Builders of packaging, woodworking and handling machines need a finned industrial servo motor. It drives a pinion or coupling directly, starts and stops hard all day, stands still under load, and must hold its axis when the power fails. It works in dusty halls where nobody cleans filters.

It bolts to a standard flange, IEC FF215: spigot 180 j6, four M12 bolts on 215 mm, put in from behind. The shaft end is plain, 38 k6 x 80, with an M12 centre thread. A pinion of up to 5 kg seats on its shoulder. The customer's inverter reads a one-pole-pair resolver (10 V, 4 kHz) and a silicon winding sensor through a 12-pin M23 plug. Power and brake cables come with M25 and M12 glands. All cables leave on one side.

The maker is a mid-sized builder of electrical machines with its own machining, winding and test shop. Foundries, press shops, plastics and rubber firms, fabricators, forges and catalogue suppliers are within reach.

| Target | Value |
|---|---|
| Continuous duty | 24.6 N m at 2,490 rpm (6.4 kW) |
| Short peak | 300 N m for 0.2 s |
| Inverter | 400 V mains; 15 A continuous, 135 A short |
| Holding, power off | 80 N m; 24 V, at most 2 A to release |
| Radial load, middle of shaft end | 2,500 N; bearings 20,000 h at rated speed |
| Length behind mounting face | 570 mm at most |
| Body across | 240 mm square at most |
| Height above shaft axis | 185 mm at most |
| Mass | 75 kg at most, lifted at one point |
| Surroundings | IP54, -20 to 40 °C, no coolant or blower supply |
| Works cost | under 900 euros |
| Volume | 3,000 a year |

The designer's answer:

**Torque, heat and the kind of rotor**

The peak is twelve times the continuous torque, so two cases size the motor: heat at 24.6 N m, and magnetics and strength at 300 N m.

A permanent-magnet rotor would be shorter and lighter. But even at 180 mm long, a 4 mm magnet shell on a 100 mm rotor is about 1.6 kg of rare-earth material, and I have 570 mm and 75 kg to use. The cost aim decides for an induction motor with a cast cage.

With a 100.8 mm stator bore and a 240 mm core, the shear stress in the gap is T / (2πr²L): 6.4 kPa continuous and 78 kPa at the peak. A 200 mm core would need 94 kPa. There is length to spare, so I take 240 and load iron and copper less. Four poles at 85 Hz give 2,550 rpm, which leaves 60 rpm for slip. Each phase has six coils of 11 turns in series. At 0.75 T in the gap the flux is 9.1 mWb a pole, and 4.44 x 85 x 66 x 0.96 x 0.0091 = 218 V a phase, or 377 V between lines. Under 400 V mains that leaves a little for the winding's own drop. Seven strands of 0.9 mm wire make 4.45 mm², so my estimated 13 A is 2.9 A/mm².

A shaft fan does nothing at standstill, which is when this motor often works, and a blower has no supply. So the housing cools itself. A plain 200 mm square, 438 long, has 0.35 m². Fins 8 to 14 mm deep raise that to about 0.8 m², which sheds 0.8 x 10 x 70 = 560 W at a 70 K rise. The brake's coil takes 35 W of that, so the motor must reach about 92.4% efficiency.

**A housing that is one section**

The fins, the corner channels for the mounting bolts and the four holes for the tie rods all run lengthwise, so the housing is an extrusion in 6063-T6. A cast housing would need drafted fins and a large mould. The top keeps a 58 mm flat for the terminal box. Three seats are bored in one chucking, stepping down from the rear: 171 for the rear shield, 169.9 for the core, 168 for the front shield. The core drops in from the rear to a shoulder.

The core is 0.1 mm oversize in its seat. If core and housing warm together, 0.1 / (170 x 11e-6) = 53 K uses up that grip. Two M8 dog-point screws in a keyway therefore key the core. At 300 N m each dog carries 1.8 kN, or 75 MPa in shear. Hot, 90 K above the shop, the core comes loose: it needs over 0.17 mm of oversize, or retaining compound, neither in the model yet.

Short screws into the extrusion's ends would need tapped holes at both ends. Four M6 rods in 42CrMo4 pass through the extruded holes instead and screw about 19 mm deep into the front flange. The aluminium grows more than the steel, so 7 kN of preload becomes an estimated 12.6 kN hot and 4.2 kN at -20 °C, against 16.7 kN proof. Cold, friction may not hold 300 N m, so an 8 mm dowel at 97 mm radius can take it all: 3.1 kN, 62 MPa in shear, against about 140 for soft steel, and 32 MPa on the housing.

**Where the brake goes**

At the rear, the brake would be easy to reach. But between bearings 432 mm apart, aluminium outgrows steel by 432 x 11e-6 x 80 = 0.38 mm, more than the brake's 0.3 mm gap. Locating the shaft at the rear would only pass that movement on to the pinion. So the brake sits behind the front shield, beside the locating bearing.

I buy an 80 N m permanent-magnet brake. Its ground back also clamps the front bearing's outer ring, which stands 0.2 mm proud. A pilot centres it, and a 6 mm dowel in a radial slot takes the torque: 80 / 0.0685 = 1.2 kN. A moulded PPS guard keeps the leads off the armature.

**Shaft and bearings**

The load acts 64.5 mm ahead of the front bearing's middle. That bearing sees 2,500 x 496.5 / 432 = 2,870 N, plus about 100 N of rotor. A 6308 with C = 45 kN lasts (45 / 2.97)³ million turns, about 23,000 h. The rear 6207 floats under a wave washer at 300 N.

The C45 shaft is 50 mm under the core. Taken as 50 throughout, it bows about 0.03 mm under the load, in a gap of 0.4. At 40 mm it would bow 0.07. At the front circlip groove, 37.5 mm across, bending is 26 MPa and twisting, at 300 N m, 29. With notch factors of 4 and 2.5 that makes 163 MPa, under C45's endurance of about 250. The shield's hub stands 1.5 mm behind the shaft's shoulder, so a pinion up to 90 mm across at its back runs clear.

**Making the rest**

Both shields are gravity die cast in A356. They have thick bosses and bearing seats, which pressure die casting would fill with pores. Each shield's spigot in the housing is turned in one chucking with its bearing seat, because the air gap depends on both. The rear shield's rod bosses stay heavy and need risers: one shares the hub's, and three have their own. The terminal box, lid and rear cover have 3 mm walls and little machining, so they are pressure die cast in A380.

One die stamps both laminations, the rotor's out of the stator's bore, so the rotor costs no extra strip. The cage is A356, poured in the stack. It conducts less well than pure aluminium, and I estimate 55 of the 60 rpm of slip. Slot liners, wedges and phase separators are PPSU.

**Leads, assembly and service**

The phase leads rise between guard and winding, and the brake's leads run over the guard. All pass through a 30 mm hole and a grommet, to three M6 studs and a two-pole terminal. Resolver and sensor wires end in a bought M23 receptacle, wired on the bench, with plugs below it. Glands and receptacle face the same side.

The wound stator goes into the hot housing first. Shaft, brake, bearings and front shield are built up outside, where the brake's gap is set with gauges, and enter from the front. Then come receptacle, rear shield, rods, resolver, cover and box. The resolver can be changed under its cover. The brake's gap can be reset only with the rotor out, and each power failure at speed widens it. That stays open: the brake's maker must say how many such stops it allows, the buyer how many to expect.

**Check against the brief**

- Continuous duty and 15 A: to be tested. The slip margin is thin and the cooling assumes 92.4%, so the losses have to be worked out first.
- 300 N m: dowel and shaft carry it; for the dogs it isn't shown. They press on the edges of a few sheets, only 2 mm deep. That pressure has to be worked out, and a flat key fitted if the sheets yield. The torque itself, at an estimated 120 A, is to be tested, hot.
- Holding: 80 N m by the brake's rating, with no margin; to be tested hot. Magnets weaken with heat and a hanging axis could drop, so the brake must be a stronger one, with 80 N m guaranteed at the motor's working temperature. Its room and current have to be checked. Release: met with the present brake, 1.46 of 2 A.
- Bearing life: met for fatigue only with a make rated at 45 kN, about 23,000 h under radial load. At 42 kN, as some makes give, it would be about 19,000 h. Thrust would shorten it, and the grease's life in a hot motor is to be tested.
- Size: met, with 512 of 570 mm behind the face, 214 of 240 across and 167 of 185 above the axis.
- Mass: met by estimate, 64.5 of 75 kg, on one M10 eyebolt.
- Shaft end and plugs: met, with 38 k6 x 80 and its M12 thread, M25 and M12 glands and a 12-pin M23. Flange: met in spigot and bolt circle, with socket-headed M12 bolts, but not in the holes. Their holes are 13 mm, closer than the standard's 14.5, so the machine's threads must be well placed. The flange's holes must be drilled to 14.5 mm, with a hardened washer 20 mm across under each bolt's head.
- IP54: to be tested. O-rings, gaskets, bonded seals and a shaft seal close the openings; the core's two lock screws rely on threadlocker.
- -20 to 40 °C: to be tested. Hot, each rod's washer presses the rear shield with 12,600 / 79 = 160 MPa, which is high for A356 and may settle, so wider, thicker washers have to be worked out. The PPSU's ageing at winding temperature is also open.
- Works cost: not costed; the 900 euros stay open until parts and hours are priced. The cage, the shared die and the extrusion serve it.
- 3,000 a year: suits the moulds and dies chosen.

The model that follows still has the 80 N m brake and the 13 mm holes. Please don't release the motor until the stronger brake is chosen and fits, and the core's hold and the rods' washers are settled. The holes only need a larger drill and delay nothing.

design.py (build123d, millimetres) builds the pieces and their assembly, and ends with product, the parts list, where each made piece names the folder of its shop programs. Its other words: bodies: what moves as one, the first standing still; joins: how the copies of a body hold; joints: a tree, each at 0 in the pose drawn; cables: drawn only; order: each copy with the way it comes from, and how far; show: about six seconds of the product at work; carries: the load of its use; yearly: how many are made in a year; spec: the ratings, loads, sizes and flows of such a product; drives: what moves each axis; tools: tool points with their payload. Part 1 of 3:

FILE: design.py
"""Self-cooled asynchronous servo motor, frame 21: 24.6 N m at 2490 rpm, with resolver and holding brake.

Pieces that lie on the motor's axis are built along their own Z, which points to the rear; their Y is up.
Sizes that end in _X are places along the motor, from the face of the flange.
"""

from functools import cache
from math import asin, atan2, cos, degrees, radians, sin, tan

from build123d import *


FRAME = 214  # across both shields
AXIS_Z = FRAME / 2
STOCK = 1.5  # on the machined faces of the shields
DRAFT = 1.5
CAST_R = 3
CHAMFER = 0.5
LEAD_IN = (0.7, 2)  # across and along, where an O-ring or the stator enters
SPIGOT_PLAY = 0.02  # H7/j6; each spigot is turned in one chucking with its bearing seat
TAP_RUN, DRILL_RUN = 2, 4  # pitches by which a thread and its hole pass the screw's tip
PITCH = {3: 0.5, 4: 0.7, 5: 0.8, 6: 1, 8: 1.25, 10: 1.5, 12: 1.75}
CLEARANCE = {3: 3.4, 4: 4.5, 5: 5.5, 6: 6.6}

# Housing
HOUSING_X, HOUSING_L, HOUSING_W = 22, 438, 200
REAR_X = HOUSING_X + HOUSING_L
TOP_Z = AXIS_Z + HOUSING_W / 2
FIN_GAPS = [(3, 7.8, 9.5), (11.2, 16.8, 10.5), (20.2, 25.8, 12), (29.2, 35, 14), (41, 46, 14), (52, 61, 14), (64, 67, 8)]  # from, to, depth
LAND_GAPS = 3  # so many gaps are closed on each side of the top's middle
LOW_FINS = 2  # the outermost pairs of the top stand so much lower
FIN_EDGE_R = 0.6
CHANNEL_AT, CHANNEL_LIP = 70, 9  # the corner channels, along which the mounting bolts go in
COVE_AT, COVE_R = 77.5, 12
EXTRUDED_BORE, FRONT_BORE, REAR_BORE = 166, 168, 171
ROD_D, ROD_CIRCLE, ROD_ANGLE, ROD_WAY = 6, 194, 55, 7.5
ROD_L, ROD_THREAD = 484, 30  # as strong as class 10.9, tightened to 7 kN: 12.6 kN hot, 4.2 kN at -20 C, of 16.7 kN proof
ROD_HEAD, ROD_SOCKET, ROD_PILOT = (10, 6), (5, 3.3), (5, 3.8)  # across and high, as ISO 4762
DOWEL, DOWEL_PLAY, DOWEL_DEPTH = (8, 24), 0.2, 12.5  # clocks the housing on the front shield
LEAD_WAY_X, LEAD_WAY_D = 91, 30

# Front shield: flange IEC 60072 FF215
FLANGE_D, FLANGE_T, FLANGE_RELIEF_AT, FLANGE_RELIEF_W, FLANGE_RELIEF_R = 250, 11, 63, 60, 10
BOLT_CIRCLE, BOLT_HOLE = 215, 13
SPIGOT_D, SPIGOT_BORE, SPIGOT_H = 180, 168, 4  # 180 j6
HUB_D, HUB_GROOVE_D, HUB_GROOVE_DEPTH, HUB_BORE = 70, 92, 5, 41
HUB_RECESS = 1.5  # behind the shaft's shoulder, so that a pinion runs clear
DISH_IN, DISH_OUT, DISH_DEPTH, DISH_WEB, DISH_DRAFT = 68, 82, 6, 22, 15
BRAKE_CIRCLE, BRAKE_SCREW, BRAKE_CBORE = 120, (5, 40), (10, 6.2)
BRAKE_SEAL_RING = (5.7, 9, 1)  # a bonded seal under each of the six heads: its steel ring bears the screw
BRAKE_SCREW_X = BRAKE_CBORE[1] - BRAKE_SEAL_RING[2]
FRONT_POCKET_IN, FRONT_POCKET_OUT, FRONT_WEB, FRONT_RIB = 53, 71, 12, 15
SEAL, SEAL_X = (40, 55, 7), 3.5  # DIN 3760
FRONT_BEARING, FRONT_BEARING_X = (40, 90, 23), 13  # 6308, C = 45 kN: 23000 h at 2490 rpm with 2500 N on the shaft end
FRONT_RELIEF_D, FRONT_RELIEF = 78, 1.5  # the shoulder touches the outer ring only
RING_NIP = 0.2  # the outer ring stands so far out of its seat, and the brake's magnet clamps it
CORD, GROOVE_DEPTH, GROOVE_W, GROOVE_FROM_FACE = 2, 1.5, 2.7, 3  # O-rings

# Brake
BRAKE_X, BRAKE_D, BRAKE_BORE, BRAKE_L, BRAKE_PILOT, BRAKE_GAP = FRONT_BEARING_X + FRONT_BEARING[2], 150, 70, 42, 6, 0.3
BRAKE_STEP = (147, 3)  # diameter and length of the magnet's rear end, on whose shoulder the guard stops
BRAKE_DOWEL, BRAKE_DOWEL_AT, BRAKE_DOWEL_IN, BRAKE_DOWEL_PLAY = (6, 16), (68.5, 0), 11, 0.05  # clocks the magnet and carries its torque
BRAKE_DOWEL_SLOT = 0.6  # the magnet's hole for it is so much longer along the radius, so that the pilot alone centres the magnet
BRAKE_HUB_X, BRAKE_HUB_L, BRAKE_HUB_D, BRAKE_FLANGE, BRAKE_SPRING = 64, 42, 68, (120, 6), 1
ARMATURE = (84, 144, 8.7)
HUB_TRAVEL = 2  # each way along its key: the gap is set with feeler gauges once the shield is on, and two set screws lock the hub
HUB_SCREW, HUB_SCREW_X, HUB_SCREW_ANGLES = (8, 8), 100, (210, 330)
KEY, KEY_DEPTH, KEY_HUB_DEPTH = (14, 9, 36), 5.5, 3.8  # DIN 6885 A
KEY_X = BRAKE_HUB_X + BRAKE_HUB_L / 2
FRONT_SEAT_X, FRONT_END_X = BRAKE_X - RING_NIP, BRAKE_X + BRAKE_PILOT

# Brake guard: a cup on the magnet that keeps all leads off the armature
GUARD_X, GUARD_L, GUARD_WALL, GUARD_PLAY, GUARD_BORE, GUARD_DRAFT = 62, 37, 2, 1.2, 104, 0.6
GUARD_PAD = 8  # degrees; it sits on a pad at each screw, and its skirt gives between them
GUARD_SCREW, GUARD_SCREW_X, GUARD_SCREW_ANGLES = (3, 8), 68, (30, 150, 270)

# Stator
CORE_X, CORE_L, LAM_T = 150, 240, 0.5
LAM_COUNT = round(CORE_L / LAM_T)
STATOR_D, ROTOR_D, AIR_GAP = 170, 100, 0.4
STATOR_SEAT_D = STATOR_D - 0.1
STATOR_BORE = ROTOR_D + 2 * AIR_GAP
SLOTS, TOOTH, SLOT_MOUTH, SLOT_FROM, SLOT_CENTRE = 36, 4.2, 2.6, 51.4, 67.5
SLOT_ANGLE = 360 / SLOTS
SLOT_R = SLOT_CENTRE * sin(radians(SLOT_ANGLE / 2)) - TOOTH / 2
BACK_GROOVES, BACK_GROOVE_R = 6, 2  # locate the sheets in the stacking jig
LOCK_SCREW, LOCK_DOG, LOCK_SCREW_X = (8, 16), (5.5, 4), (165, 195)  # ISO 4028; they key the core to the housing, under the rating label
CORE_KEYWAY = (LOCK_DOG[0] + 0.1, 2)
LINER_T, LINER_CUFF, LINER_FROM = 0.25, 3, SLOT_FROM + 0.1
WEDGE_T, WEDGE_R, WEDGE_TO = 0.5, 0.5, SLOT_FROM + 3  # a U-shaped cap, whose legs lap the liner's
COIL_FROM = SLOT_FROM + WEDGE_T + WEDGE_R
OVERHANG, COIL_LEG, HEAD_FROM, COIL_EDGE_R = 42, 11, 15, 3.5
TIERS = {"U": (72.5, 81), "V": (63.5, 72), "W": (54.5, 63)}  # inner and outer radius of the coils' heads
SEPARATOR_T, SEPARATOR_FROM = 0.35, COIL_LEG + 1  # between the tiers, at both ends
GROUP_SLOTS = (-5.5, -4.5, -3.5, 3.5, 4.5, 5.5)  # three concentric coils, in slot pitches from their middle
GROUP_ANGLE = {"U": 30, "V": 90, "W": 150}
GROUP_SPAN = 116
TIES, TIE_W, TIE_T = 12, 2.5, 0.4
SENSOR, SENSOR_ANGLE = (4, 18), 115
SENSOR_PLUG_ANGLE, SENSOR_SOCKET, SENSOR_PLUG = 85, (6, 12, 5), (4, 11, 3)
STAR, STAR_ANGLE = (8, 16), 265

# Rotor
ROTOR_BORE, ROTOR_SHRINK, BARS, SKEW = 50, 0.06, 28, SLOT_ANGLE
BAR_OUTER, BAR_INNER = (46.5, 2.7), (37, 1.6)  # centre and radius of the bar's two ends
RING_BORE, RING_D, RING_T, RING_DRAFT, GATE_PAD = 60, 98.6, 10, 2, 14
LUGS, LUG_CIRCLE, LUG_D, LUG_H = 14, 80, 8, 10  # cut back to balance the rotor in two planes, to G2.5; each is worth 45 g mm
TRIMMED_LUGS, TRIMMED_H = (9, 10), 5  # which, and how far, differs from rotor to rotor

# Rear shield
REAR_T, REAR_FLAT = 26, 140
REAR_RIM, REAR_SHELL_D, WINDOW_FROM, WINDOW_TO = 7, 182, -68, 46
SIDE_PANEL, SIDE_PANEL_FROM = (126, 0.4), 11  # length and depth of the step in each side flat
REAR_SPIGOT_L, REAR_ROOM_D, REAR_WALL, REAR_RIB = 10, 158, 8, 12
CORNER_POCKET, CORNER_POCKET_R, CORNER_WEB = ((-74, 64), (-74, 94.5), (-104.5, 64)), 4.5, 9  # cores each corner out from the rear
REAR_BEARING, REAR_BEARING_X, REAR_BOSS_D, REAR_BOSS_X = (35, 72, 17), 448, 87, 446  # 6207
WAVE_SPRING, WAVES, WAVE_FITTED, WAVE_PRESS = (61, 71, 0.7), 4, 4, 0.2  # 6 high when free, 150 N/mm
REAR_BORE_D = 44
PAD_D, PAD_X = 154, REAR_X + REAR_T + 1
COLLAR_D, COLLAR_BORE, COLLAR_H = 120, 112, 8  # centres the cover
ROD_SEAT = (14, 1.2)
SIGNAL_WAY_R, SIGNAL_WAY_D, SIGNAL_WAY_DEPTH, SIGNAL_CABLE_D = 49, 12, 16, 3.2  # the resolver's plug passes through it

# Resolver, size 21, and its cover
RESOLVER_X, RESOLVER_D, RESOLVER_BODY_D, RESOLVER_L, RESOLVER_FLANGE = 475, 52, 48, 26, 14
RESOLVER_ROTOR = (12.7, 31, 25)
SAFETY_WASHER = (13, 18, 1.1)
PLUG_AT, PLUG_SOCKET, PLUG = (-42, 9), (10, 17, 9), (8, 14, 7)  # the resolver's connector: its mouth, and width, length and height of its halves
PLUG_IN, PLUG_BARB = 6, (2, 2, 0.4)
CLAMP_CIRCLE, CLAMP_D, CLAMP_T, CLAMP_HEEL_AT, CLAMP_SCREW = 60, 11, 3, 3.8, (3, 12)
COVER_H, COVER_WALL, COVER_FLANGE_D, COVER_FLATS, COVER_FLANGE_T, COVER_STOCK = 25, 3, 132, 130, 5, 0.5
COVER_CIRCLE, COVER_EAR_D, COVER_SCREW = 140, 12, (4, 12)
PRY_NOTCH, PRY_AT = (12, 2), 62.3  # width and height of two notches under the flange, and the radius to which they reach

# Shaft: end DIN 748, 38 k6 x 80; centre hole DIN 332 M12
SHAFT_D, SHAFT_L, SHAFT_CHAMFER, K_FIT = 38, 80, 1.5, 0.01
UNDERCUT, SHOULDER_BREAK = (2.5, 0.3), 0.2  # DIN 509: width and depth, so that a hub reaches the shoulder
CENTRE_THREAD, CENTRE_DEPTH, CENTRE_DRILL, CENTRE_MOUTH = 12, 28, 36, 18
REAR_CENTRE = 4.2
HUB_SEAT_D, SHAFT_COLLAR_D, REAR_NECK_D, RESOLVER_NECK_D = 50, 54, 44, 20
CORE_SEAT_END_X, REAR_SEAT_END_X, SHAFT_END_X = CORE_X + CORE_L + 10, 470, 507.5
NUT_THREAD, NUT_X = (12, 1), RESOLVER_X + RESOLVER_ROTOR[2]
CIRCLIPS = {40: (37.5, 1.75, 4.4), 35: (33, 1.5, 3.9)}  # DIN 471: groove, thickness, width
CIRCLIP_X = {40: FRONT_BEARING_X - CIRCLIPS[40][1], 35: REAR_BEARING_X + REAR_BEARING[2]}
CIRCLIP_PLAY = 0.1

# Terminal box; its own zero is the middle of its underside
GASKET_T, GASKET_GAP = 1.5, 1.25  # free and squeezed
BOX_FOOT_D, LID_FOOT_D, FOOT_PLAY = 9, 7.6, 0.4  # round each screw a foot passes the gasket, so that metal bears on metal
BOX_X, BOX_Z = 85, TOP_Z + GASKET_GAP
BOX_W, BOX_H, BOX_R, BOX_DRAFT, BOX_WALL, BOX_FLOOR = 109, 52, 7, 3.5, 3, 4
PLINTH_AT, PLINTH, PLINTH_H, PLINTH_R = (LEAD_WAY_X - BOX_X, 0), (86, 76), 11, 8
BOX_SCREW, BOX_SCREW_GRID = (5, 14), (58, 38)
LID_SCREW, LID_SCREW_GRID, LID_BOSS_R = (4, 16), 98, 6.5
LID_W, LID_H, LID_SKIRT, LID_SEAT, LID_INSET, LID_EDGE_R, LID_CBORE = 115, 15.5, 5.5, 3, 3, 2.5, (9, 7)
LID_Z = BOX_Z + BOX_H + GASKET_GAP - LID_SEAT
GLAND_THREAD, GLAND_SPACING, GLAND_H, GLAND_SEAT, GLAND_SEAT_D = (25, 1.5), 40, 29.5, 52.3, 31
GLAND_PAD = (76, 47.3, 46)  # length, inner face and height of the thick wall behind the glands
GROMMET = (20, 24, 29, 2)  # bore, groove, lips and their thickness
BOARD_AT, BOARD, BOARD_Z, BOARD_SCREW, BOARD_SCREW_SPAN = (4, 33), (80, 30, 12), 17, (4, 12), 71
BOARD_APRON, BARRIER = 8, (2, 19)  # the board and its barriers run on past the lugs' barrels
BOARD_FOOT, STUD_PITCH, STUD_L, SPRING_WASHER = 5, 20, 22, (6.4, 12, 0.5)
LUG_L, LUG_T, LUG_BARREL = 17, 1, (6, 8)  # ring terminal
BLOCK_AT, BLOCK, BLOCK_SCREW = (-24, 0), (16, 22, 13), (3, 10)  # brake terminal
EARTH_AT, EARTH_SCREW, BOSS_H, LOCK_WASHER = (-11, -24), (5, 10), 14, (5.3, 10, 0.6)
BOND_AT, BOND_ANGLE, BOND_SCREW = (PLINTH_AT[0] + BOX_SCREW_GRID[0] / 2, 0), 235, (5, 16)  # carries the earth across the gasket

# Eyebolt DIN 580 M10, angled M23 signal receptacle (post, shell and insert) and labels
EYE_X, EYE_ANGLE, EYE_D, EYE_BORE, EYE_COLLAR, EYE_THREAD, EYE_WASHER = 266, 37, 45, 25, (25, 8), (10, 17), (18, 22, 3)
EYE_CORD = 3.5  # an O-ring inside the washer seals the eyebolt's hole
POST_X, POST_D, POST_H, POST_BORE, POST_WALL, POST_DRAFT = 436, 27.5, 42, 18, 3, 1.2
POST_FLANGE, POST_FLANGE_T, POST_SCREW, POST_CIRCLE, POST_FLUTE_D = 28, 3.5, (3, 10), 32, 5.9
SOCKET_H, SOCKET_SEAT, SOCKET_BOSS_D, SOCKET_TAIL = 26.5, 15.5, 21, (14, 7.5)
SOCKET_D, SOCKET_L, SOCKET_WAY = 23, 17.5, 11
SOCKET_BEAD = (16, 2, 4)  # diameter, start and end of the bead by which the shell is swaged into the post
POST_SEAL_D = 24
RATING_LABEL, RATING_LABEL_X = (70, 34, 0.25), 177
CODE_PLATE, CODE_PLATE_X = (47, 24, 1), 335


def polar(r, angle):
    return r * cos(radians(angle)), r * sin(radians(angle))


def circle_of(d, count, start=0):
    return [polar(d / 2, start + 360 * k / count) for k in range(count)]


def grid_of(length, width):
    return [(i * length / 2, j * width / 2) for i, j in ((-1, -1), (1, -1), (1, 1), (-1, 1))]


def lean(height, angle=DRAFT):
    return height * tan(radians(angle))


def depths(screw, grip):
    """Depth of the thread and of the drilled hole for a screw that first passes grip of other pieces."""
    size, length = screw
    return length - grip + TAP_RUN * PITCH[size], length - grip + DRILL_RUN * PITCH[size]


def half_section(points):
    """Points (radius, z) as a face to revolve about Z; a third number rounds that corner."""
    with BuildSketch() as sketch:
        Polygon(*[p[:2] for p in points], align=None)
        for r, z, *radius in points:
            if radius:
                fillet(sketch.vertices().sort_by_distance((r, z, 0))[0], radius[0])
    return Plane.XZ * sketch.sketch


def ring_section(bore, d, z0, z1):
    return half_section([(bore / 2, z0), (d / 2, z0), (d / 2, z1), (bore / 2, z1)])


@cache
def tapped_hole(size, thread, drilled):
    """A blind tapped hole from z = 0 downward: the thread, the core hole and the drill's point."""
    core = (size - PITCH[size]) / 2
    with BuildPart() as hole:
        revolve(half_section([(0, 0), (size / 2, 0), (size / 2, -thread), (core, -thread), (core, -drilled), (0, -drilled - lean(core, 20))]), Axis.Z)
    return hole.part


# ---------------------------------------------------------------- housing

ROD_PLACES = circle_of(ROD_CIRCLE, 4, ROD_ANGLE)
DOWEL_AT = polar(ROD_CIRCLE / 2, 90 - ROD_ANGLE)
BOX_PLACES = [(PLINTH_AT[0] + x, y) for x, y in grid_of(*BOX_SCREW_GRID)]
FLOOR_PLACES = [*BOX_PLACES, BOND_AT]
POST_PLACES = circle_of(POST_CIRCLE, 4, 45)
BOX_SCREW_DEPTHS = depths(BOX_SCREW, BOX_FLOOR + GASKET_GAP)
POST_SCREW_DEPTHS = depths(POST_SCREW, POST_FLANGE_T)


def corner_channel():
    half = HOUSING_W / 2
    lip = half - CHANNEL_LIP
    with BuildSketch() as sketch:
        with BuildLine():
            cove = CenterArc((COVE_AT, COVE_AT), COVE_R, 160, 130)
            Polyline(cove @ 0, (CHANNEL_AT, lip), (CHANNEL_AT, half + 1), (half + 1, half + 1), (half + 1, CHANNEL_AT), (lip, CHANNEL_AT), cove @ 1)
        make_face()
        fillet([sketch.vertices().sort_by_distance((*p, 0))[0] for p in ((CHANNEL_AT, lip), (lip, CHANNEL_AT))], COVE_R)
    return sketch.sketch


@cache
def housing_profile():
    half = HOUSING_W / 2
    channel = corner_channel()
    with BuildSketch() as sketch:
        Rectangle(HOUSING_W, HOUSING_W)
        with PolarLocations(0, 4):
            add(channel, mode=Mode.SUBTRACT)
        for side in (0, 90, 180, 270):
            for start, end, depth in FIN_GAPS[LAND_GAPS if side == 90 else 0:]:
                with Locations(*[Rot(0, 0, side) * Pos(half, way * (start + end) / 2) for way in (1, -1)]):
                    SlotOverall(2 * depth, end - start, mode=Mode.SUBTRACT)
        low = sum(FIN_GAPS[-2][:2]) / 2
        with Locations(*[(way * (low + CHANNEL_AT + 2) / 2, half) for way in (1, -1)]):
            Rectangle(CHANNEL_AT + 2 - low, 2 * LOW_FINS, mode=Mode.SUBTRACT)
        fillet([v for v in sketch.vertices() if max(abs(v.X), abs(v.Y)) > half - LOW_FINS - 0.01], FIN_EDGE_R)
        Circle(EXTRUDED_BORE / 2, mode=Mode.SUBTRACT)
        with Locations(*ROD_PLACES):
            Circle(ROD_WAY / 2, mode=Mode.SUBTRACT)
    return sketch.sketch


def housing_bore():
    """Three seats that step down from the rear: rear shield, stator, front shield."""
    across, along = LEAD_IN
    shoulder = CORE_X - HOUSING_X
    mouth = shoulder + CORE_L + along
    return [(REAR_BORE / 2 + across, HOUSING_L), (REAR_BORE / 2, HOUSING_L - along), (REAR_BORE / 2, mouth + along), (STATOR_SEAT_D / 2, mouth),
            (STATOR_SEAT_D / 2, shoulder), (FRONT_BORE / 2, shoulder), (FRONT_BORE / 2, along), (FRONT_BORE / 2 + across, 0)]


def make_housing():
    half = HOUSING_W / 2
    top = Plane(origin=(0, half, -HOUSING_X), x_dir=(0, 0, 1), z_dir=(0, 1, 0))
    with BuildPart() as part:
        extrude(housing_profile(), HOUSING_L, dir=(0, 0, 1))
        revolve(half_section([(0, HOUSING_L), *housing_bore(), (0, 0)]), Axis.Z, mode=Mode.SUBTRACT)
        for x, d in ((LEAD_WAY_X, LEAD_WAY_D), (EYE_X, EYE_THREAD[0]), *[(x, LOCK_SCREW[0]) for x in LOCK_SCREW_X]):
            with Locations(top * Pos(x, 0)):
                Hole(d / 2, half / 2)
        with Locations(top * Pos(POST_X, 0)):
            CounterBoreHole(POST_BORE / 2, POST_SEAL_D / 2, GROOVE_DEPTH, half / 2)
        with Locations(*[top * Pos(BOX_X + x, y) for x, y in FLOOR_PLACES]):
            add(tapped_hole(BOX_SCREW[0], *BOX_SCREW_DEPTHS), mode=Mode.SUBTRACT)
        with Locations(*[top * Pos(POST_X + x, y) for x, y in POST_PLACES]):
            add(tapped_hole(POST_SCREW[0], *POST_SCREW_DEPTHS), mode=Mode.SUBTRACT)
        with Locations(Pos(*DOWEL_AT) * Rot(180, 0, 0)):
            Hole((DOWEL[0] + DOWEL_PLAY) / 2, DOWEL_DEPTH)
    return part.part


def make_tie_rod():
    """A through bolt with an upset socket head, which bears on z = 0."""
    r, (head, top) = ROD_D / 2, ROD_HEAD
    with BuildPart() as part:
        revolve(half_section([(0, -ROD_L), (r - CHAMFER, -ROD_L), (r, CHAMFER - ROD_L), (r, 0), (head / 2, 0), (head / 2, top), (0, top)]), Axis.Z)
        with Locations((0, 0, top)):
            Hole(ROD_PILOT[0] / 2, ROD_PILOT[1])
        with BuildSketch(Plane.XY.offset(top)):
            RegularPolygon(ROD_SOCKET[0] / 2, 6, major_radius=False)
        extrude(amount=-ROD_SOCKET[1], mode=Mode.SUBTRACT)
    return part.part


# ---------------------------------------------------------------- front shield (z = 0 is the flange face)

FRONT_SPIGOT_D = FRONT_BORE - SPIGOT_PLAY
FRONT_GROOVE_X = HOUSING_X + GROOVE_FROM_FACE
BRAKE_PLACES = circle_of(BRAKE_CIRCLE, 6)
BOLT_PLACES = circle_of(BOLT_CIRCLE, 4, 45)
SWING = FLANGE_D / 2 + 5


def sectors(inner, outer, count, web, start, corner):
    """A ring, parted by webs into pockets with round corners."""
    with BuildSketch() as sketch:
        Circle(outer)
        Circle(inner, mode=Mode.SUBTRACT)
        with PolarLocations(outer, count, start):
            Rectangle(2 * outer - inner, web, mode=Mode.SUBTRACT)
        fillet(sketch.vertices(), corner)
    return sketch.sketch


def pocket(face, depth, taper, radius):
    """A drafted pocket with a round-edged floor, which runs from a face the way that face looks."""
    with BuildPart() as tool:
        extrude(face, depth, taper=taper)
        fillet(tool.faces().sort_by(Axis((0, 0, 0), face.normal_at()))[-1].edges(), radius)
    return tool.part


@cache
def front_shield_casting():
    """Parted at the flange face, with stock on all that is turned."""
    s, seat, end = STOCK, FRONT_SEAT_X + STOCK, FRONT_END_X + STOCK
    rim, rim_in, pilot = SPIGOT_D / 2 + s, SPIGOT_BORE / 2 - s, FRONT_BORE / 2 + s
    slope = lean(s, DISH_DRAFT)
    floor = lean(HUB_GROOVE_DEPTH, DISH_DRAFT)
    dish = pocket((Plane.XY.offset(-s) * sectors(DISH_IN - slope, DISH_OUT + slope, 4, DISH_WEB, 45, 4.5)).faces()[0], DISH_DEPTH + s, DISH_DRAFT, 2)
    room = pocket(-(Plane.XY.offset(seat) * sectors(FRONT_POCKET_IN, FRONT_POCKET_OUT, 6, FRONT_RIB, 0, 6)).faces()[0], seat - FRONT_WEB, 2 * DRAFT, CAST_R)
    with BuildSketch(Plane.XY.offset(HOUSING_X + s)) as corner:
        RectangleRounded(FLANGE_RELIEF_W, FLANGE_RELIEF_W, FLANGE_RELIEF_R)
    relief = pocket(-corner.sketch.face(), HOUSING_X + s - FLANGE_T, DRAFT, 2)
    with BuildPart() as part:
        with BuildSketch(Plane.XY.offset(-s)):
            Rectangle(FRAME + 2 * lean(s), FRAME + 2 * lean(s))
            Circle(FLANGE_D / 2, mode=Mode.INTERSECT)
        extrude(amount=HOUSING_X + 2 * s, taper=DRAFT)
        with Locations(*grid_of(2 * FLANGE_RELIEF_AT + FLANGE_RELIEF_W, 2 * FLANGE_RELIEF_AT + FLANGE_RELIEF_W)):
            add(relief, mode=Mode.SUBTRACT)
        revolve(half_section([(rim_in, -s), (rim_in + 0.3, -SPIGOT_H - s), (rim, -SPIGOT_H - s), (rim + 0.3, -s, s), (rim + 3, -s), (rim + 3, 0), (rim + 1, 0), (rim - 2, -s)]), Axis.Z)
        revolve(half_section([(0, HOUSING_X), (pilot + 4, HOUSING_X), (pilot + 4, HOUSING_X + s), (pilot + 0.8, HOUSING_X + s, s), (pilot, end), (BRAKE_D / 2 - s, end),
                              (BRAKE_D / 2 - s - 0.4, seat, s), (0, seat)]), Axis.Z)
        bore, seal, lip = FRONT_BEARING[1] / 2 - s, SEAL[1] / 2 - s, HUB_BORE / 2 - s
        revolve(half_section([(0, -s), (lip - 0.3, -s), (lip, SEAL_X + s), (seal - 0.4, SEAL_X + s, 1), (seal, FRONT_BEARING_X + s),
                              (bore - 0.8, FRONT_BEARING_X + s, CAST_R), (bore, seat), (0, seat)]), Axis.Z, mode=Mode.SUBTRACT)
        revolve(half_section([(HUB_D / 2 - slope, -s), (HUB_D / 2 + floor, HUB_GROOVE_DEPTH, CAST_R), (HUB_GROOVE_D / 2 - floor, HUB_GROOVE_DEPTH, CAST_R),
                              (HUB_GROOVE_D / 2 + slope, -s)]), Axis.Z, mode=Mode.SUBTRACT)
        with PolarLocations(0, 4):
            add(dish, mode=Mode.SUBTRACT)
        with PolarLocations(0, 6):
            add(room, mode=Mode.SUBTRACT)
    return part.part


def front_shield_profiles():
    """The turned outlines: spigot and bores on the inner side, spigot and face on the flange side."""
    c, pilot, bearing, seal, brake = CHAMFER, FRONT_SPIGOT_D / 2, FRONT_BEARING[1] / 2, SEAL[1] / 2, (BRAKE_D + 0.05) / 2
    relief, groove = FRONT_BEARING_X - FRONT_RELIEF, (HUB_D + HUB_GROOVE_D) / 4
    return {
        "pilot": [(brake + 1, FRONT_END_X), (pilot - 1, FRONT_END_X), (pilot, FRONT_END_X - 2), (pilot, HOUSING_X), (SWING, HOUSING_X)],
        "bores": [(brake + 1, FRONT_END_X), (brake, FRONT_END_X - 1), (brake, FRONT_SEAT_X), (bearing + c, FRONT_SEAT_X), (bearing, FRONT_SEAT_X - 1), (bearing, FRONT_BEARING_X),
                  (FRONT_RELIEF_D / 2, FRONT_BEARING_X), (FRONT_RELIEF_D / 2, relief), (seal + c, relief), (seal, relief - 1), (seal, SEAL_X), (HUB_BORE / 2, SEAL_X), (HUB_BORE / 2, HUB_RECESS)],
        "spigot": [(SPIGOT_BORE / 2 + c, -SPIGOT_H), (SPIGOT_D / 2 - 1, -SPIGOT_H), (SPIGOT_D / 2, 1 - SPIGOT_H), (SPIGOT_D / 2, 0), (SWING, 0)],
        "face": [(SPIGOT_BORE / 2 + c, -SPIGOT_H), (SPIGOT_BORE / 2, c - SPIGOT_H), (SPIGOT_BORE / 2, 0), (groove, 0), (groove, HUB_RECESS), (HUB_BORE / 2, HUB_RECESS)],
    }


def make_front_shield():
    cut = front_shield_profiles()
    with BuildPart() as part:
        add(front_shield_casting())
        revolve(half_section([*cut["pilot"][::-1], *cut["bores"][1:], *cut["face"][-2:0:-1], *cut["spigot"]]), Axis.Z, mode=Mode.INTERSECT)
        revolve(ring_section(FRONT_BORE - 2 * GROOVE_DEPTH, FRONT_BORE, FRONT_GROOVE_X, FRONT_GROOVE_X + GROOVE_W), Axis.Z, mode=Mode.SUBTRACT)
        with Locations(*BOLT_PLACES):
            Hole(BOLT_HOLE / 2)
        with Locations(*[(x, y, HOUSING_X) for x, y in ROD_PLACES]):
            CounterSinkHole(ROD_D / 2, ROD_WAY / 2, counter_sink_angle=90)
        with Locations(*[Pos(x, y) * Rot(180, 0, 0) for x, y in BRAKE_PLACES]):
            CounterBoreHole(CLEARANCE[BRAKE_SCREW[0]] / 2, BRAKE_CBORE[0] / 2, BRAKE_CBORE[1])
        with Locations((*DOWEL_AT, HOUSING_X)):
            Hole(DOWEL[0] / 2, DOWEL[1] / 2)
        with Locations((*BRAKE_DOWEL_AT, FRONT_SEAT_X)):
            Hole(BRAKE_DOWEL[0] / 2, BRAKE_DOWEL_IN)
    return part.part


# ---------------------------------------------------------------- brake guard (z = 0 is its rim)

GUARD_SHOULDER_Z = BRAKE_X + BRAKE_L - BRAKE_STEP[1] - GUARD_X
GUARD_R = (BRAKE_D + GUARD_PLAY) / 2 + GUARD_WALL + lean(GUARD_SHOULDER_Z, GUARD_DRAFT)


def radial(z, angle, r):
    """For a hole or screw in a round wall: its Z points outward."""
    return Rot(0, 0, angle) * Pos(r, 0, z) * Rot(0, 90, 0)


@cache
def brake_guard_body():
    step, waist = GUARD_SHOULDER_Z + 1, GUARD_R - 1
    with BuildPart() as part:
        revolve(half_section([(0, 0), (GUARD_R, 0), (GUARD_R - lean(step, GUARD_DRAFT), step), (waist, step + 3), (waist - lean(GUARD_L - step - 3, 1), GUARD_L, 3), (0, GUARD_L)]), Axis.Z)
    return part.part


@cache
def brake_guard_moulding():
    seat, floor, room = (BRAKE_D + GUARD_PLAY) / 2, GUARD_L - GUARD_WALL, (BRAKE_STEP[0] + 1) / 2
    pad = half_section([(seat + 1, 1), (BRAKE_D / 2 + lean(GUARD_SHOULDER_Z - 3, GUARD_DRAFT), 3), (BRAKE_D / 2, GUARD_SHOULDER_Z), (seat + 1, GUARD_SHOULDER_Z)])
    with BuildPart() as part:
        add(brake_guard_body())
        revolve(half_section([(0, 0), (GUARD_R - GUARD_WALL + CHAMFER, 0), (GUARD_R - GUARD_WALL, 1), (seat, GUARD_SHOULDER_Z), (room, GUARD_SHOULDER_Z), (room - lean(floor - GUARD_SHOULDER_Z, 1), floor, 1),
                              (GUARD_BORE / 2 + lean(GUARD_WALL, 3), floor), (GUARD_BORE / 2, GUARD_L), (0, GUARD_L)]), Axis.Z, mode=Mode.SUBTRACT)
        for angle in GUARD_SCREW_ANGLES:
            revolve(pad.rotate(Axis.Z, angle - GUARD_PAD / 2), Axis.Z, GUARD_PAD)
    return part.part


def make_brake_guard():
    with BuildPart() as part:
        add(brake_guard_moulding())
        with Locations(*[radial(GUARD_SCREW_X - GUARD_X, angle, GUARD_R) for angle in GUARD_SCREW_ANGLES]):
            Hole(CLEARANCE[GUARD_SCREW[0]] / 2, 2 * GUARD_WALL)
    return part.part


# ---------------------------------------------------------------- rear shield (z = 0 is its face on the housing)

REAR_SPIGOT_D = REAR_BORE - SPIGOT_PLAY
REAR_SEAT_D = REAR_BEARING[1] + 0.02  # the outer ring slides
PAD_Z, BOSS_Z, RESOLVER_Z = PAD_X - REAR_X, REAR_BOSS_X - REAR_X, RESOLVER_X - REAR_X
SPRING_X = REAR_BEARING_X + REAR_BEARING[2]
SPRING_SEAT_Z = SPRING_X + WAVE_FITTED - REAR_X
COVER_PLACES, CLAMP_PLACES = circle_of(COVER_CIRCLE, 4, 45), circle_of(CLAMP_CIRCLE, 3, 30)
CLAMP_HEEL = RESOLVER_X + RESOLVER_FLANGE - PAD_X
COVER_SCREW_DEPTHS, CLAMP_SCREW_DEPTHS = depths(COVER_SCREW, COVER_FLANGE_T), depths(CLAMP_SCREW, CLAMP_HEEL + CLAMP_T)


def air_window():
    """Lets the air that passes between the fins through the rear shield."""
    with BuildSketch() as sketch:
        with Locations((WINDOW_FROM, 0)):
            Rectangle(WINDOW_TO - WINDOW_FROM, FRAME / 2 - REAR_RIM, align=Align.MIN)
        Circle(REAR_SHELL_D / 2, mode=Mode.SUBTRACT)
        fillet(sketch.vertices(), CAST_R)
    return sketch.sketch


@cache
def rear_shield_body():
    """The casting's outside, parted at the face toward the housing, with stock on all that is turned."""
    s, half, flat = STOCK, FRAME / 2 + lean(STOCK), REAR_FLAT / 2
    pad, collar, collar_in, seat = PAD_Z + s, COLLAR_D / 2 + s, COLLAR_BORE / 2 - s, RESOLVER_D / 2 - s
    with BuildSketch(Plane.XY.offset(REAR_T)) as corner:
        Polygon(*CORNER_POCKET, align=None)
        fillet(corner.vertices(), CORNER_POCKET_R)
    hollow = pocket(-corner.sketch.face(), REAR_T - CORNER_WEB, 2 * DRAFT, CAST_R)
    with BuildPart() as part:
        with BuildSketch(Plane.XY.offset(-s)) as octagon:
            Rectangle(2 * half, 2 * half)
            chamfer(octagon.vertices(), half - flat)
            fillet(octagon.vertices(), CAST_R)
        extrude(amount=REAR_T + s, taper=DRAFT)
        with BuildSketch(Plane.XY.offset(SIDE_PANEL_FROM)):
            with PolarLocations(FRAME / 2 - lean(SIDE_PANEL_FROM) - SIDE_PANEL[1], 2):
                Rectangle(5, SIDE_PANEL[0], align=(Align.MIN, Align.CENTER))
        extrude(amount=REAR_T - SIDE_PANEL_FROM, taper=-DRAFT, mode=Mode.SUBTRACT)
        with PolarLocations(0, 4):
            add(hollow, mode=Mode.SUBTRACT)
        revolve(half_section([(0, REAR_T - 1), (PAD_D / 2 + 3, REAR_T - 1), (PAD_D / 2 + 3, REAR_T), (PAD_D / 2 + 0.5, REAR_T, 2), (PAD_D / 2, pad), (collar + 0.4, pad, s), (collar, pad + COLLAR_H), (collar_in, pad + COLLAR_H),
                              (collar_in - 0.4, pad, s), (0, pad)]), Axis.Z)
        revolve(half_section([(0, RESOLVER_Z + s), (seat - 0.6, RESOLVER_Z + s, 1), (seat, pad), (0, pad)]), Axis.Z, mode=Mode.SUBTRACT)
    return part.part


@cache
def rear_shield_casting():
    s, spigot, boss, seat = STOCK, REAR_BORE / 2 + STOCK, REAR_BOSS_D / 2, REAR_BEARING[1] / 2 - STOCK
    room = pocket((Plane.XY.offset(-s) * sectors(boss + 0.5, REAR_ROOM_D / 2 - 0.5, 4, REAR_RIB, 45, 6)).faces()[0], REAR_T - REAR_WALL + s, DRAFT, CAST_R)
    with BuildPart() as part:
        add(rear_shield_body())
        revolve(half_section([(REAR_ROOM_D / 2 - 0.4, -s), (REAR_ROOM_D / 2, -REAR_SPIGOT_L - s), (spigot, -REAR_SPIGOT_L - s), (spigot + 0.5, -s, s), (spigot + 3, -s), (spigot + 3, 0), (spigot, 0), (spigot - 2, -s)]), Axis.Z)
        revolve(half_section([(0, -s), (0, BOSS_Z - s), (boss, BOSS_Z - s), (boss + 0.4, -s)]), Axis.Z)
        revolve(half_section([(0, BOSS_Z - s), (seat, BOSS_Z - s), (seat - 1, SPRING_SEAT_Z - s, CAST_R), (REAR_BORE_D / 2 - s, SPRING_SEAT_Z - s),
                              (REAR_BORE_D / 2 - s - 0.4, RESOLVER_Z + s), (0, RESOLVER_Z + s)]), Axis.Z, mode=Mode.SUBTRACT)
        with PolarLocations(0, 4):
            add(room, mode=Mode.SUBTRACT)
        with BuildSketch(Plane.XY.offset(-s)):
            with PolarLocations(0, 4):
                add(air_window())
        extrude(amount=REAR_T + s, taper=DRAFT, mode=Mode.SUBTRACT)
    return part.part


def rear_shield_profiles():
    """The turned outlines: spigot and bearing seat on the inner side, collar and resolver seat on the outer."""
    c, pilot, seat, resolver, collar, top = CHAMFER, REAR_SPIGOT_D / 2, REAR_SEAT_D / 2, (RESOLVER_D + 0.03) / 2, (COLLAR_D - 0.06) / 2, PAD_Z + COLLAR_H
    return {
        "pilot": [(REAR_ROOM_D / 2 - 3, -REAR_SPIGOT_L), (pilot - 1, -REAR_SPIGOT_L), (pilot, 2 - REAR_SPIGOT_L), (pilot, 0), (SWING, 0)],
        "bores": [(seat + c, BOSS_Z), (seat, BOSS_Z + 1), (seat, SPRING_SEAT_Z), (REAR_BORE_D / 2, SPRING_SEAT_Z), (REAR_BORE_D / 2, RESOLVER_Z)],
        "collar": [(COLLAR_BORE / 2, top), (collar - c, top), (collar, top - 1), (collar, PAD_Z), (PAD_D / 2 + 2, PAD_Z)],
        "resolver": [(COLLAR_BORE / 2, top), (COLLAR_BORE / 2, PAD_Z), (resolver + c, PAD_Z), (resolver, PAD_Z - c), (resolver, RESOLVER_Z), (REAR_BORE_D / 2, RESOLVER_Z)],
    }


def make_rear_shield():
    cut = rear_shield_profiles()
    with BuildPart() as part:
        add(rear_shield_casting())
        revolve(half_section([*cut["pilot"][::-1], (cut["pilot"][0][0], BOSS_Z), *cut["bores"], *cut["resolver"][-2:0:-1], *cut["collar"], (SWING, PAD_Z)]), Axis.Z, mode=Mode.INTERSECT)
        revolve(ring_section(REAR_BORE - 2 * GROOVE_DEPTH, REAR_BORE, -GROOVE_FROM_FACE - GROOVE_W, -GROOVE_FROM_FACE), Axis.Z, mode=Mode.SUBTRACT)
        revolve(ring_section(COLLAR_D - 2 * GROOVE_DEPTH, COLLAR_D, PAD_Z + GROOVE_FROM_FACE, PAD_Z + GROOVE_FROM_FACE + GROOVE_W), Axis.Z, mode=Mode.SUBTRACT)
        with Locations(*[(x, y, REAR_T) for x, y in ROD_PLACES]):
            CounterBoreHole(CLEARANCE[ROD_D] / 2, ROD_SEAT[0] / 2, ROD_SEAT[1])
        with Locations((0, SIGNAL_WAY_R, PAD_Z)):
            Hole(SIGNAL_WAY_D / 2, SIGNAL_WAY_DEPTH)
        with Locations(*[(x, y, PAD_Z) for x, y in COVER_PLACES]):
            add(tapped_hole(COVER_SCREW[0], *COVER_SCREW_DEPTHS), mode=Mode.SUBTRACT)
        with Locations(*[(x, y, PAD_Z) for x, y in CLAMP_PLACES]):
            add(tapped_hole(CLAMP_SCREW[0], *CLAMP_SCREW_DEPTHS), mode=Mode.SUBTRACT)
    return part.part


@cache
def rear_cover_body():
    """The die casting's outside, parted at the face of its flange."""
    wall = COLLAR_D / 2 + COVER_WALL
    with BuildPart() as part:
        with BuildSketch() as flange:
            Circle(COVER_FLANGE_D / 2)
            with PolarLocations(COVER_CIRCLE / 2 - 5, 4, 45):
                SlotCenterToCenter(10, COVER_EAR_D)
            fillet([v for v in flange.vertices() if abs(Vector(v.X, v.Y).length - COVER_FLANGE_D / 2) < 0.01 and abs(v.Y) > 1], 2)
            Rectangle(PAD_D, COVER_FLATS, mode=Mode.INTERSECT)
        extrude(amount=COVER_FLANGE_T, taper=DRAFT)
        revolve(half_section([(0, 1), (wall + 1.5, 1), (wall + 1.5, COVER_FLANGE_T), (wall, COVER_FLANGE_T, 1), (wall - lean(COVER_H - COVER_FLANGE_T, 2), COVER_H, 5), (0, COVER_H)]), Axis.Z)
    return part.part


@cache
def rear_cover_casting():
    bore, roof = COLLAR_D / 2 - COVER_STOCK, COVER_H - COVER_WALL
    with BuildPart() as part:
        add(rear_cover_body())
        revolve(half_section([(0, 0), (bore, 0), (bore - lean(roof, 2), roof, 2), (0, roof)]), Axis.Z, mode=Mode.SUBTRACT)
        with BuildSketch():
            with Locations(*COVER_PLACES):
                Circle(CLEARANCE[COVER_SCREW[0]] / 2 + 0.3)
        extrude(amount=COVER_FLANGE_T, taper=2 * DRAFT, mode=Mode.SUBTRACT)
        with BuildSketch():
            with PolarLocations(PRY_AT, 2):
                RectangleRounded(10, PRY_NOTCH[0], 1.5, align=(Align.MIN, Align.CENTER))
        extrude(amount=PRY_NOTCH[1], taper=4 * DRAFT, mode=Mode.SUBTRACT)
    return part.part


def rear_cover_bore():
    return [(COLLAR_D / 2 + LEAD_IN[0], 0), (COLLAR_D / 2, LEAD_IN[1]), (COLLAR_D / 2, COLLAR_H + 1), (COLLAR_D / 2 - 2, COLLAR_H + 3)]


def make_rear_cover():
    bore = rear_cover_bore()
    with BuildPart() as part:
        add(rear_cover_casting())
        revolve(half_section([(0, 0), *bore, (0, bore[-1][1])]), Axis.Z, mode=Mode.SUBTRACT)
    return part.part


# ---------------------------------------------------------------- stator


def slot_flank(inset, radius):
    """Half the width of a slot at that radius, less inset."""
    return lean(radius, SLOT_ANGLE / 2) - (TOOTH / 2 + inset) / cos(radians(SLOT_ANGLE / 2))


def slot_shape(inset, start):
    """A stator slot along +X between parallel teeth, less inset on flanks and bottom, from radius start."""
    r, half, flank = SLOT_R - inset, SLOT_ANGLE / 2, slot_flank(inset, start)
    with BuildSketch() as sketch:
        with BuildLine():
            bottom = CenterArc((SLOT_CENTRE, 0), r, -90 - half, 180 + 2 * half)
            Polyline(bottom @ 1, (start, flank), (start, -flank), bottom @ 0)
        make_face()
    return sketch.sketch


def make_stator_lamination():
    slot = slot_shape(0, SLOT_FROM)
    with BuildPart() as part:
        with BuildSketch():
            Circle(STATOR_D / 2)
            Circle(STATOR_BORE / 2, mode=Mode.SUBTRACT)
            with PolarLocations(0, SLOTS, SLOT_ANGLE / 2):
                add(slot, mode=Mode.SUBTRACT)
            with PolarLocations(SLOT_FROM, SLOTS, SLOT_ANGLE / 2):
                Rectangle(4, SLOT_MOUTH, mode=Mode.SUBTRACT)
            with PolarLocations(STATOR_D / 2 + 0.5, BACK_GROOVES):
                Circle(BACK_GROOVE_R, mode=Mode.SUBTRACT)
            with Locations((0, STATOR_D / 2)):
                Rectangle(CORE_KEYWAY[0], 2 * CORE_KEYWAY[1], mode=Mode.SUBTRACT)
        extrude(amount=LAM_T)
    return part.part


def make_slot_liner():
    outer, inner = slot_shape(0, LINER_FROM), slot_shape(LINER_T, LINER_FROM - 1)
    with BuildPart() as part:
        with BuildSketch():
            add(outer)
            add(inner, mode=Mode.SUBTRACT)
        extrude(amount=CORE_L + 2 * LINER_CUFF)
    return part.part


def wedge_outline(inset, end):
    """The slot's mouth inside the liner, less inset, with the wedge's round corners."""
    start = SLOT_FROM + inset
    near, far = slot_flank(LINER_T + inset, start), slot_flank(LINER_T + inset, end)
    with BuildSketch() as sketch:
        Polygon((start, -near), (end, -far), (end, far), (start, near), align=None)
        fillet(sketch.vertices().sort_by(Axis.X)[:2], WEDGE_R + WEDGE_T - inset)
    return sketch.sketch


def make_slot_wedge():
    outer, inner = wedge_outline(0, WEDGE_TO), wedge_outline(WEDGE_T, WEDGE_TO + 1)
    with BuildPart() as part:
        with BuildSketch():
            add(outer)
            add(inner, mode=Mode.SUBTRACT)
        extrude(amount=CORE_L + 2 * LINER_CUFF)
    return part.part


def separator_bore(inside, outside):
    return TIERS[inside][1] + TIERS[outside][0] - SEPARATOR_T


def make_phase_separator(inside, outside):
    """A band of film between the heads of two phases; its ends lap."""
    bore = separator_bore(inside, outside)
    with BuildPart() as part:
        revolve(ring_section(bore, bore + 2 * SEPARATOR_T, 0, OVERHANG - SEPARATOR_FROM), Axis.Z)
    return part.part


def make_inner_phase_separator():
    return make_phase_separator("W", "V")


def make_outer_phase_separator():
    return make_phase_separator("V", "U")


def make_coil_group(phase):
    """Three concentric coils of 11 turns, each turn 7 strands of 0.9; z = 0 is the middle of the core. The phases cross in three tiers."""
    inner, outer = TIERS[phase]
    end, bundle = CORE_L / 2, [slot_shape(LINER_T + WEDGE_T, COIL_FROM), slot_shape(LINER_T, WEDGE_TO + 0.1)]
    angles = [k * SLOT_ANGLE for k in GROUP_SLOTS]
    head = half_section([(r, end + z, COIL_EDGE_R) for r, z in ((inner, HEAD_FROM), (outer, HEAD_FROM), (outer, OVERHANG), (inner, OVERHANG))])
    root, low, high = min(inner, SLOT_CENTRE), end + LINER_CUFF + 1, end + HEAD_FROM + 6
    neck = half_section([(root, low), (outer - 1.5, low), (outer - 1.5, high), (inner + 1, high), (inner + 1, end + COIL_LEG), (root, end + COIL_LEG)])
    with BuildPart() as part:
        revolve(head.rotate(Axis.Z, -GROUP_SPAN / 2), Axis.Z, GROUP_SPAN)
        for angle in angles:
            revolve(neck.rotate(Axis.Z, angle - 1.8), Axis.Z, 3.6)
        mirror(about=Plane.XY)
        with BuildSketch():
            with Locations(*[Rot(0, 0, angle) for angle in angles]):
                add(bundle)
        extrude(amount=end + COIL_LEG, both=True)
    return part.part


def make_lacing():
    """One turn of tape round the overhang; z = 0 is the end of the core."""
    inner, outer, start = TIERS["W"][0], TIERS["U"][1], SEPARATOR_FROM
    with BuildPart() as part:
        with BuildSketch(Plane.XZ):
            with Locations(((inner + outer) / 2, (start + OVERHANG) / 2)):
                RectangleRounded(outer - inner + 2 * TIE_T, OVERHANG - start + 2 * TIE_T, COIL_EDGE_R + TIE_T)
                RectangleRounded(outer - inner, OVERHANG - start, COIL_EDGE_R, mode=Mode.SUBTRACT)
        extrude(amount=TIE_W / 2, both=True)
    return part.part


def make_sleeve(d, length):
    """A sensor or a crimped joint in its shrink sleeve, lying along Y on z = 0."""
    with BuildPart() as part:
        with Locations((0, 0, d / 2)):
            Cylinder(d / 2, length, rotation=(90, 0, 0))
        fillet(part.edges().filter_by(GeomType.CIRCLE), d / 8)
    return part.part


# ---------------------------------------------------------------- rotor

LUG_PLACES = circle_of(LUG_CIRCLE, LUGS)
TRIMMED_PLACES = [LUG_PLACES[k] for k in TRIMMED_LUGS]


def bar_shape():
    (far, big), (near, small) = BAR_OUTER, BAR_INNER
    half = degrees(asin((big - small) / (far - near)))
    with BuildSketch() as sketch:
        with BuildLine():
            crown = CenterArc((far, 0), big, -90 - half, 180 + 2 * half)
            root = CenterArc((near, 0), small, 90 + half, 180 - 2 * half)
            Line(crown @ 1, root @ 0)
            Line(root @ 1, crown @ 0)
        make_face()
    return sketch.sketch


def make_rotor_lamination():
    """Blanked out of the stator's bore; on the shaft, the stack is ground to size, true to the bearing seats."""
    bar = bar_shape()
    with BuildPart() as part:
        with BuildSketch():
            Circle(ROTOR_D / 2)
            Circle(ROTOR_BORE / 2, mode=Mode.SUBTRACT)
            with PolarLocations(0, BARS):
                add(bar, mode=Mode.SUBTRACT)
        extrude(amount=LAM_T)
    return part.part


@cache
def skewed_bar():
    section = bar_shape().face()
    with BuildPart() as bar:
        loft([Pos(0, 0, CORE_L * k / 4) * Rot(0, 0, SKEW * k / 4) * section for k in range(5)])
    return bar.part


@cache
def end_ring():
    """A short-circuit ring on z = 0, with four flattened gates and the balancing lugs."""
    with BuildPart() as ring:
        with BuildSketch():
            Circle(RING_D / 2)
            with PolarLocations(0, 2, angular_range=180):
                Rectangle(RING_D, GATE_PAD)
        extrude(amount=RING_T, taper=RING_DRAFT / 2)
        revolve(half_section([(0, 0), (RING_BORE / 2, 0), (RING_BORE / 2 + lean(RING_T, 2 * RING_DRAFT), RING_T), (0, RING_T)]), Axis.Z, mode=Mode.SUBTRACT)
        with Locations(*[(x, y, RING_T + LUG_H / 2) for x, y in LUG_PLACES]):
            Cone(LUG_D / 2, LUG_D / 2 - lean(LUG_H, 2 * RING_DRAFT), LUG_H)
    return ring.part

def make_cage():
    ends = Rot(180, 0, 0), Pos(0, 0, CORE_L)
    with BuildPart() as part:
        with Locations(*ends):
            add(end_ring())
        with PolarLocations(0, BARS):
            add(skewed_bar())
        with Locations(*[end * Pos(x, y, RING_T + TRIMMED_H) for end in ends for x, y in TRIMMED_PLACES]):
            Cylinder(LUG_D / 2, LUG_H, align=(Align.CENTER, Align.CENTER, Align.MIN), mode=Mode.SUBTRACT)
    return part.part


def shaft_steps():
    """Diameter, end and the chamfer with which it rises from its smaller neighbour, for each step from the front."""
    return [(SHAFT_D + K_FIT, 0, SHAFT_CHAMFER), (FRONT_BEARING[0] + K_FIT, BRAKE_X, SHOULDER_BREAK), (HUB_SEAT_D, BRAKE_HUB_X + BRAKE_HUB_L + HUB_TRAVEL, CHAMFER),
            (SHAFT_COLLAR_D, CORE_X, CHAMFER), (ROTOR_BORE + ROTOR_SHRINK, CORE_SEAT_END_X, 1), (REAR_NECK_D, REAR_BEARING_X, CHAMFER),
            (REAR_BEARING[0] + K_FIT, REAR_SEAT_END_X, CHAMFER), (RESOLVER_NECK_D, RESOLVER_X, CHAMFER), (RESOLVER_ROTOR[0] - 0.02, NUT_X - 2, 0.3), (NUT_THREAD[0], SHAFT_END_X, 0.8)]


def shaft_outline():
    steps, points, start = shaft_steps(), [], -SHAFT_L
    for k, (d, end, c) in enumerate(steps):
        points += [(d / 2 - c, start), (d / 2, start + c)] if k == 0 or steps[k - 1][0] < d else [(d / 2, start)]
        points += [(d / 2, end - c), (d / 2 - c, end)] if k == len(steps) - 1 or steps[k + 1][0] < d else [(d / 2, end)]
        start = end
    return points


def shaft_grooves():
    """Bottom diameter, start and width of the shoulder's undercut, the circlip grooves and the thread's relief."""
    clips = [(CIRCLIPS[d][0], x - CIRCLIP_PLAY * (x < CORE_X), CIRCLIPS[d][1] + CIRCLIP_PLAY) for d, x in CIRCLIP_X.items()]
    return [(SHAFT_D - 2 * UNDERCUT[1], -UNDERCUT[0], UNDERCUT[0]), *clips, (NUT_THREAD[0] - 1.6, NUT_X - 2, 1.8)]


def make_shaft():
    with BuildPart() as part:
        revolve(half_section([(0, -SHAFT_L), *shaft_outline(), (0, SHAFT_END_X)]), Axis.Z)
        for bottom, start, width in shaft_grooves():
            revolve(ring_section(bottom, SHAFT_COLLAR_D, start, start + width), Axis.Z, mode=Mode.SUBTRACT)
        with Locations(Pos(0, 0, -SHAFT_L) * Rot(180, 0, 0)):
            add(tapped_hole(CENTRE_THREAD, CENTRE_DEPTH, CENTRE_DRILL), mode=Mode.SUBTRACT)
        revolve(half_section([(0, -SHAFT_L), (CENTRE_MOUTH / 2, -SHAFT_L), (0, lean(CENTRE_MOUTH / 2, 60) - SHAFT_L)]), Axis.Z, mode=Mode.SUBTRACT)
        revolve(half_section([(0, SHAFT_END_X), (REAR_CENTRE / 2, SHAFT_END_X), (0, SHAFT_END_X - lean(REAR_CENTRE / 2, 60))]), Axis.Z, mode=Mode.SUBTRACT)
        with BuildSketch(Plane(origin=(0, HUB_SEAT_D / 2 - KEY_DEPTH, KEY_X), x_dir=(0, 0, 1), z_dir=(0, 1, 0))):
            SlotOverall(KEY[2], KEY[0])
        extrude(amount=KEY[1], mode=Mode.SUBTRACT)
    return part.part


# ---------------------------------------------------------------- terminal box

LID_PLACES = grid_of(LID_SCREW_GRID, LID_SCREW_GRID)
BOARD_PLACES = [(BOARD_AT[0] + way * BOARD_SCREW_SPAN / 2, BOARD_AT[1]) for way in (-1, 1)]
GLAND_PLACES = (-GLAND_SPACING / 2, GLAND_SPACING / 2)
WASHERS = {5: (5.3, 10, 1), 6: (6.4, 12, 1.6)}  # ISO 7089
EARTH_GRIP = LOCK_WASHER[2] + LUG_T + WASHERS[5][2]
BOX_HOLES = [  # size, thread and hole depth, height of the boss, places
    (LID_SCREW[0], depths(LID_SCREW, LID_H - LID_CBORE[1] - LID_SEAT + GASKET_GAP), BOX_H, LID_PLACES),
    (BOARD_SCREW[0], depths(BOARD_SCREW, BOARD_FOOT), BOARD_Z, BOARD_PLACES),
    (BLOCK_SCREW[0], depths(BLOCK_SCREW, BOARD_FOOT), BOSS_H, [BLOCK_AT]),
    (EARTH_SCREW[0], depths(EARTH_SCREW, EARTH_GRIP), BOSS_H, [EARTH_AT]),
]


def room_outline(width, boss):
    """A square room whose corners give way to the four screws of the lid."""
    with BuildSketch() as sketch:
        Rectangle(width, width)
        with GridLocations(LID_SCREW_GRID + 10, LID_SCREW_GRID + 10, 2, 2):
            RectangleRounded(2 * boss + 10, 2 * boss + 10, boss, mode=Mode.SUBTRACT)
        fillet([v for v in sketch.vertices() if max(abs(v.X), abs(v.Y)) > width / 2 - 0.01], 1.2)
    return sketch.sketch


def foot(d):
    """Stands below z = 0, as high as the squeezed gasket."""
    with BuildPart() as part:
        Cone(d / 2 - 0.1, d / 2, GASKET_GAP, align=(Align.CENTER, Align.CENTER, Align.MAX))
    return part.part


@cache
def terminal_box_body():
    with BuildPart() as part:
        with BuildSketch(Plane.XY.offset(BOX_H)):
            RectangleRounded(BOX_W, BOX_W, BOX_R)
        extrude(amount=PLINTH_H - BOX_H, taper=BOX_DRAFT)
        fillet(part.faces().sort_by(Axis.Z)[0].edges(), 2)
        with BuildSketch(Plane.XY.offset(PLINTH_H)):
            with Locations(PLINTH_AT):
                RectangleRounded(*PLINTH, PLINTH_R)
        extrude(amount=-PLINTH_H, taper=BOX_DRAFT)
        fillet(part.faces().filter_by(Plane.XY).sort_by(Axis.Z)[1].inner_wires()[0].edges(), 0.8)
        with Locations(*FLOOR_PLACES):
            add(foot(BOX_FOOT_D))
    return part.part


@cache
def terminal_box_casting():
    ledge, w = PLINTH_H + BOX_WALL, BOX_WALL
    with BuildPart() as room:
        with BuildSketch(Plane.XY.offset(BOX_H)):
            RectangleRounded(BOX_W - 2 * w, BOX_W - 2 * w, BOX_R - w)
        extrude(amount=ledge - BOX_H, taper=BOX_DRAFT)
        fillet(room.faces().sort_by(Axis.Z)[0].edges(), 1)
        with BuildSketch(Plane.XY.offset(ledge)):
            with GridLocations(LID_SCREW_GRID + 10, LID_SCREW_GRID + 10, 2, 2):
                RectangleRounded(2 * LID_BOSS_R + 11, 2 * LID_BOSS_R + 11, LID_BOSS_R + 0.5)
        extrude(amount=BOX_H - ledge, taper=DRAFT, mode=Mode.SUBTRACT)
        with BuildSketch(Plane.XY.offset(ledge)):
            with Locations((0, -GLAND_PAD[1] - 10)):
                RectangleRounded(GLAND_PAD[0], 20, 3)
        extrude(amount=GLAND_PAD[2] - ledge, taper=DRAFT, mode=Mode.SUBTRACT)
        with BuildSketch(Plane.XY.offset(ledge)):
            with Locations(PLINTH_AT):
                RectangleRounded(PLINTH[0] - 2 * w, PLINTH[1] - 2 * w, PLINTH_R - w)
        extrude(amount=BOX_FLOOR - ledge, taper=BOX_DRAFT)
        fillet(room.faces().sort_by(Axis.Z)[0].edges(), 1.5)
    with BuildPart() as part:
        add(terminal_box_body())
        add(room.part, mode=Mode.SUBTRACT)
        for size, _, height, places in BOX_HOLES[1:]:
            with Locations(*[(x, y, BOX_FLOOR - 1) for x, y in places]):
                Cone(size + lean(height - BOX_FLOOR), size, height - BOX_FLOOR + 1, align=(Align.CENTER, Align.CENTER, Align.MIN))
        add(terminal_box_body(), mode=Mode.INTERSECT)
        for size, (thread, _), height, places in BOX_HOLES:
            core = (size - PITCH[size]) / 2 - 0.1
            if size > 3:
                with Locations(*[(x, y, height) for x, y in places]):
                    Cone(core - lean(thread), core, thread, align=(Align.CENTER, Align.CENTER, Align.MAX), mode=Mode.SUBTRACT)
        for d, places, height in ((CLEARANCE[BOX_SCREW[0]], FLOOR_PLACES, BOX_FLOOR + GASKET_GAP), (GROMMET[1], [PLINTH_AT], BOX_FLOOR)):
            with Locations(*[(x, y, BOX_FLOOR) for x, y in places]):
                Cone(d / 2, d / 2 + lean(height, 2), height, align=(Align.CENTER, Align.CENTER, Align.MAX), mode=Mode.SUBTRACT)
    return part.part


def make_terminal_box():
    with BuildPart() as part:
        add(terminal_box_casting())
        for size, (thread, drilled), height, places in BOX_HOLES:
            with Locations(*[(x, y, height) for x, y in places]):
                add(tapped_hole(size, thread, drilled), mode=Mode.SUBTRACT)
        for d, seat, length in ((GLAND_SEAT_D, GLAND_SEAT, 5), (GLAND_THREAD[0], GLAND_PAD[1] - 2, 10)):
            with BuildSketch(Plane.XZ.offset(seat)):
                with Locations(*[(x, GLAND_H) for x in GLAND_PLACES]):
                    Circle(d / 2)
            extrude(amount=length, mode=Mode.SUBTRACT)
    return part.part
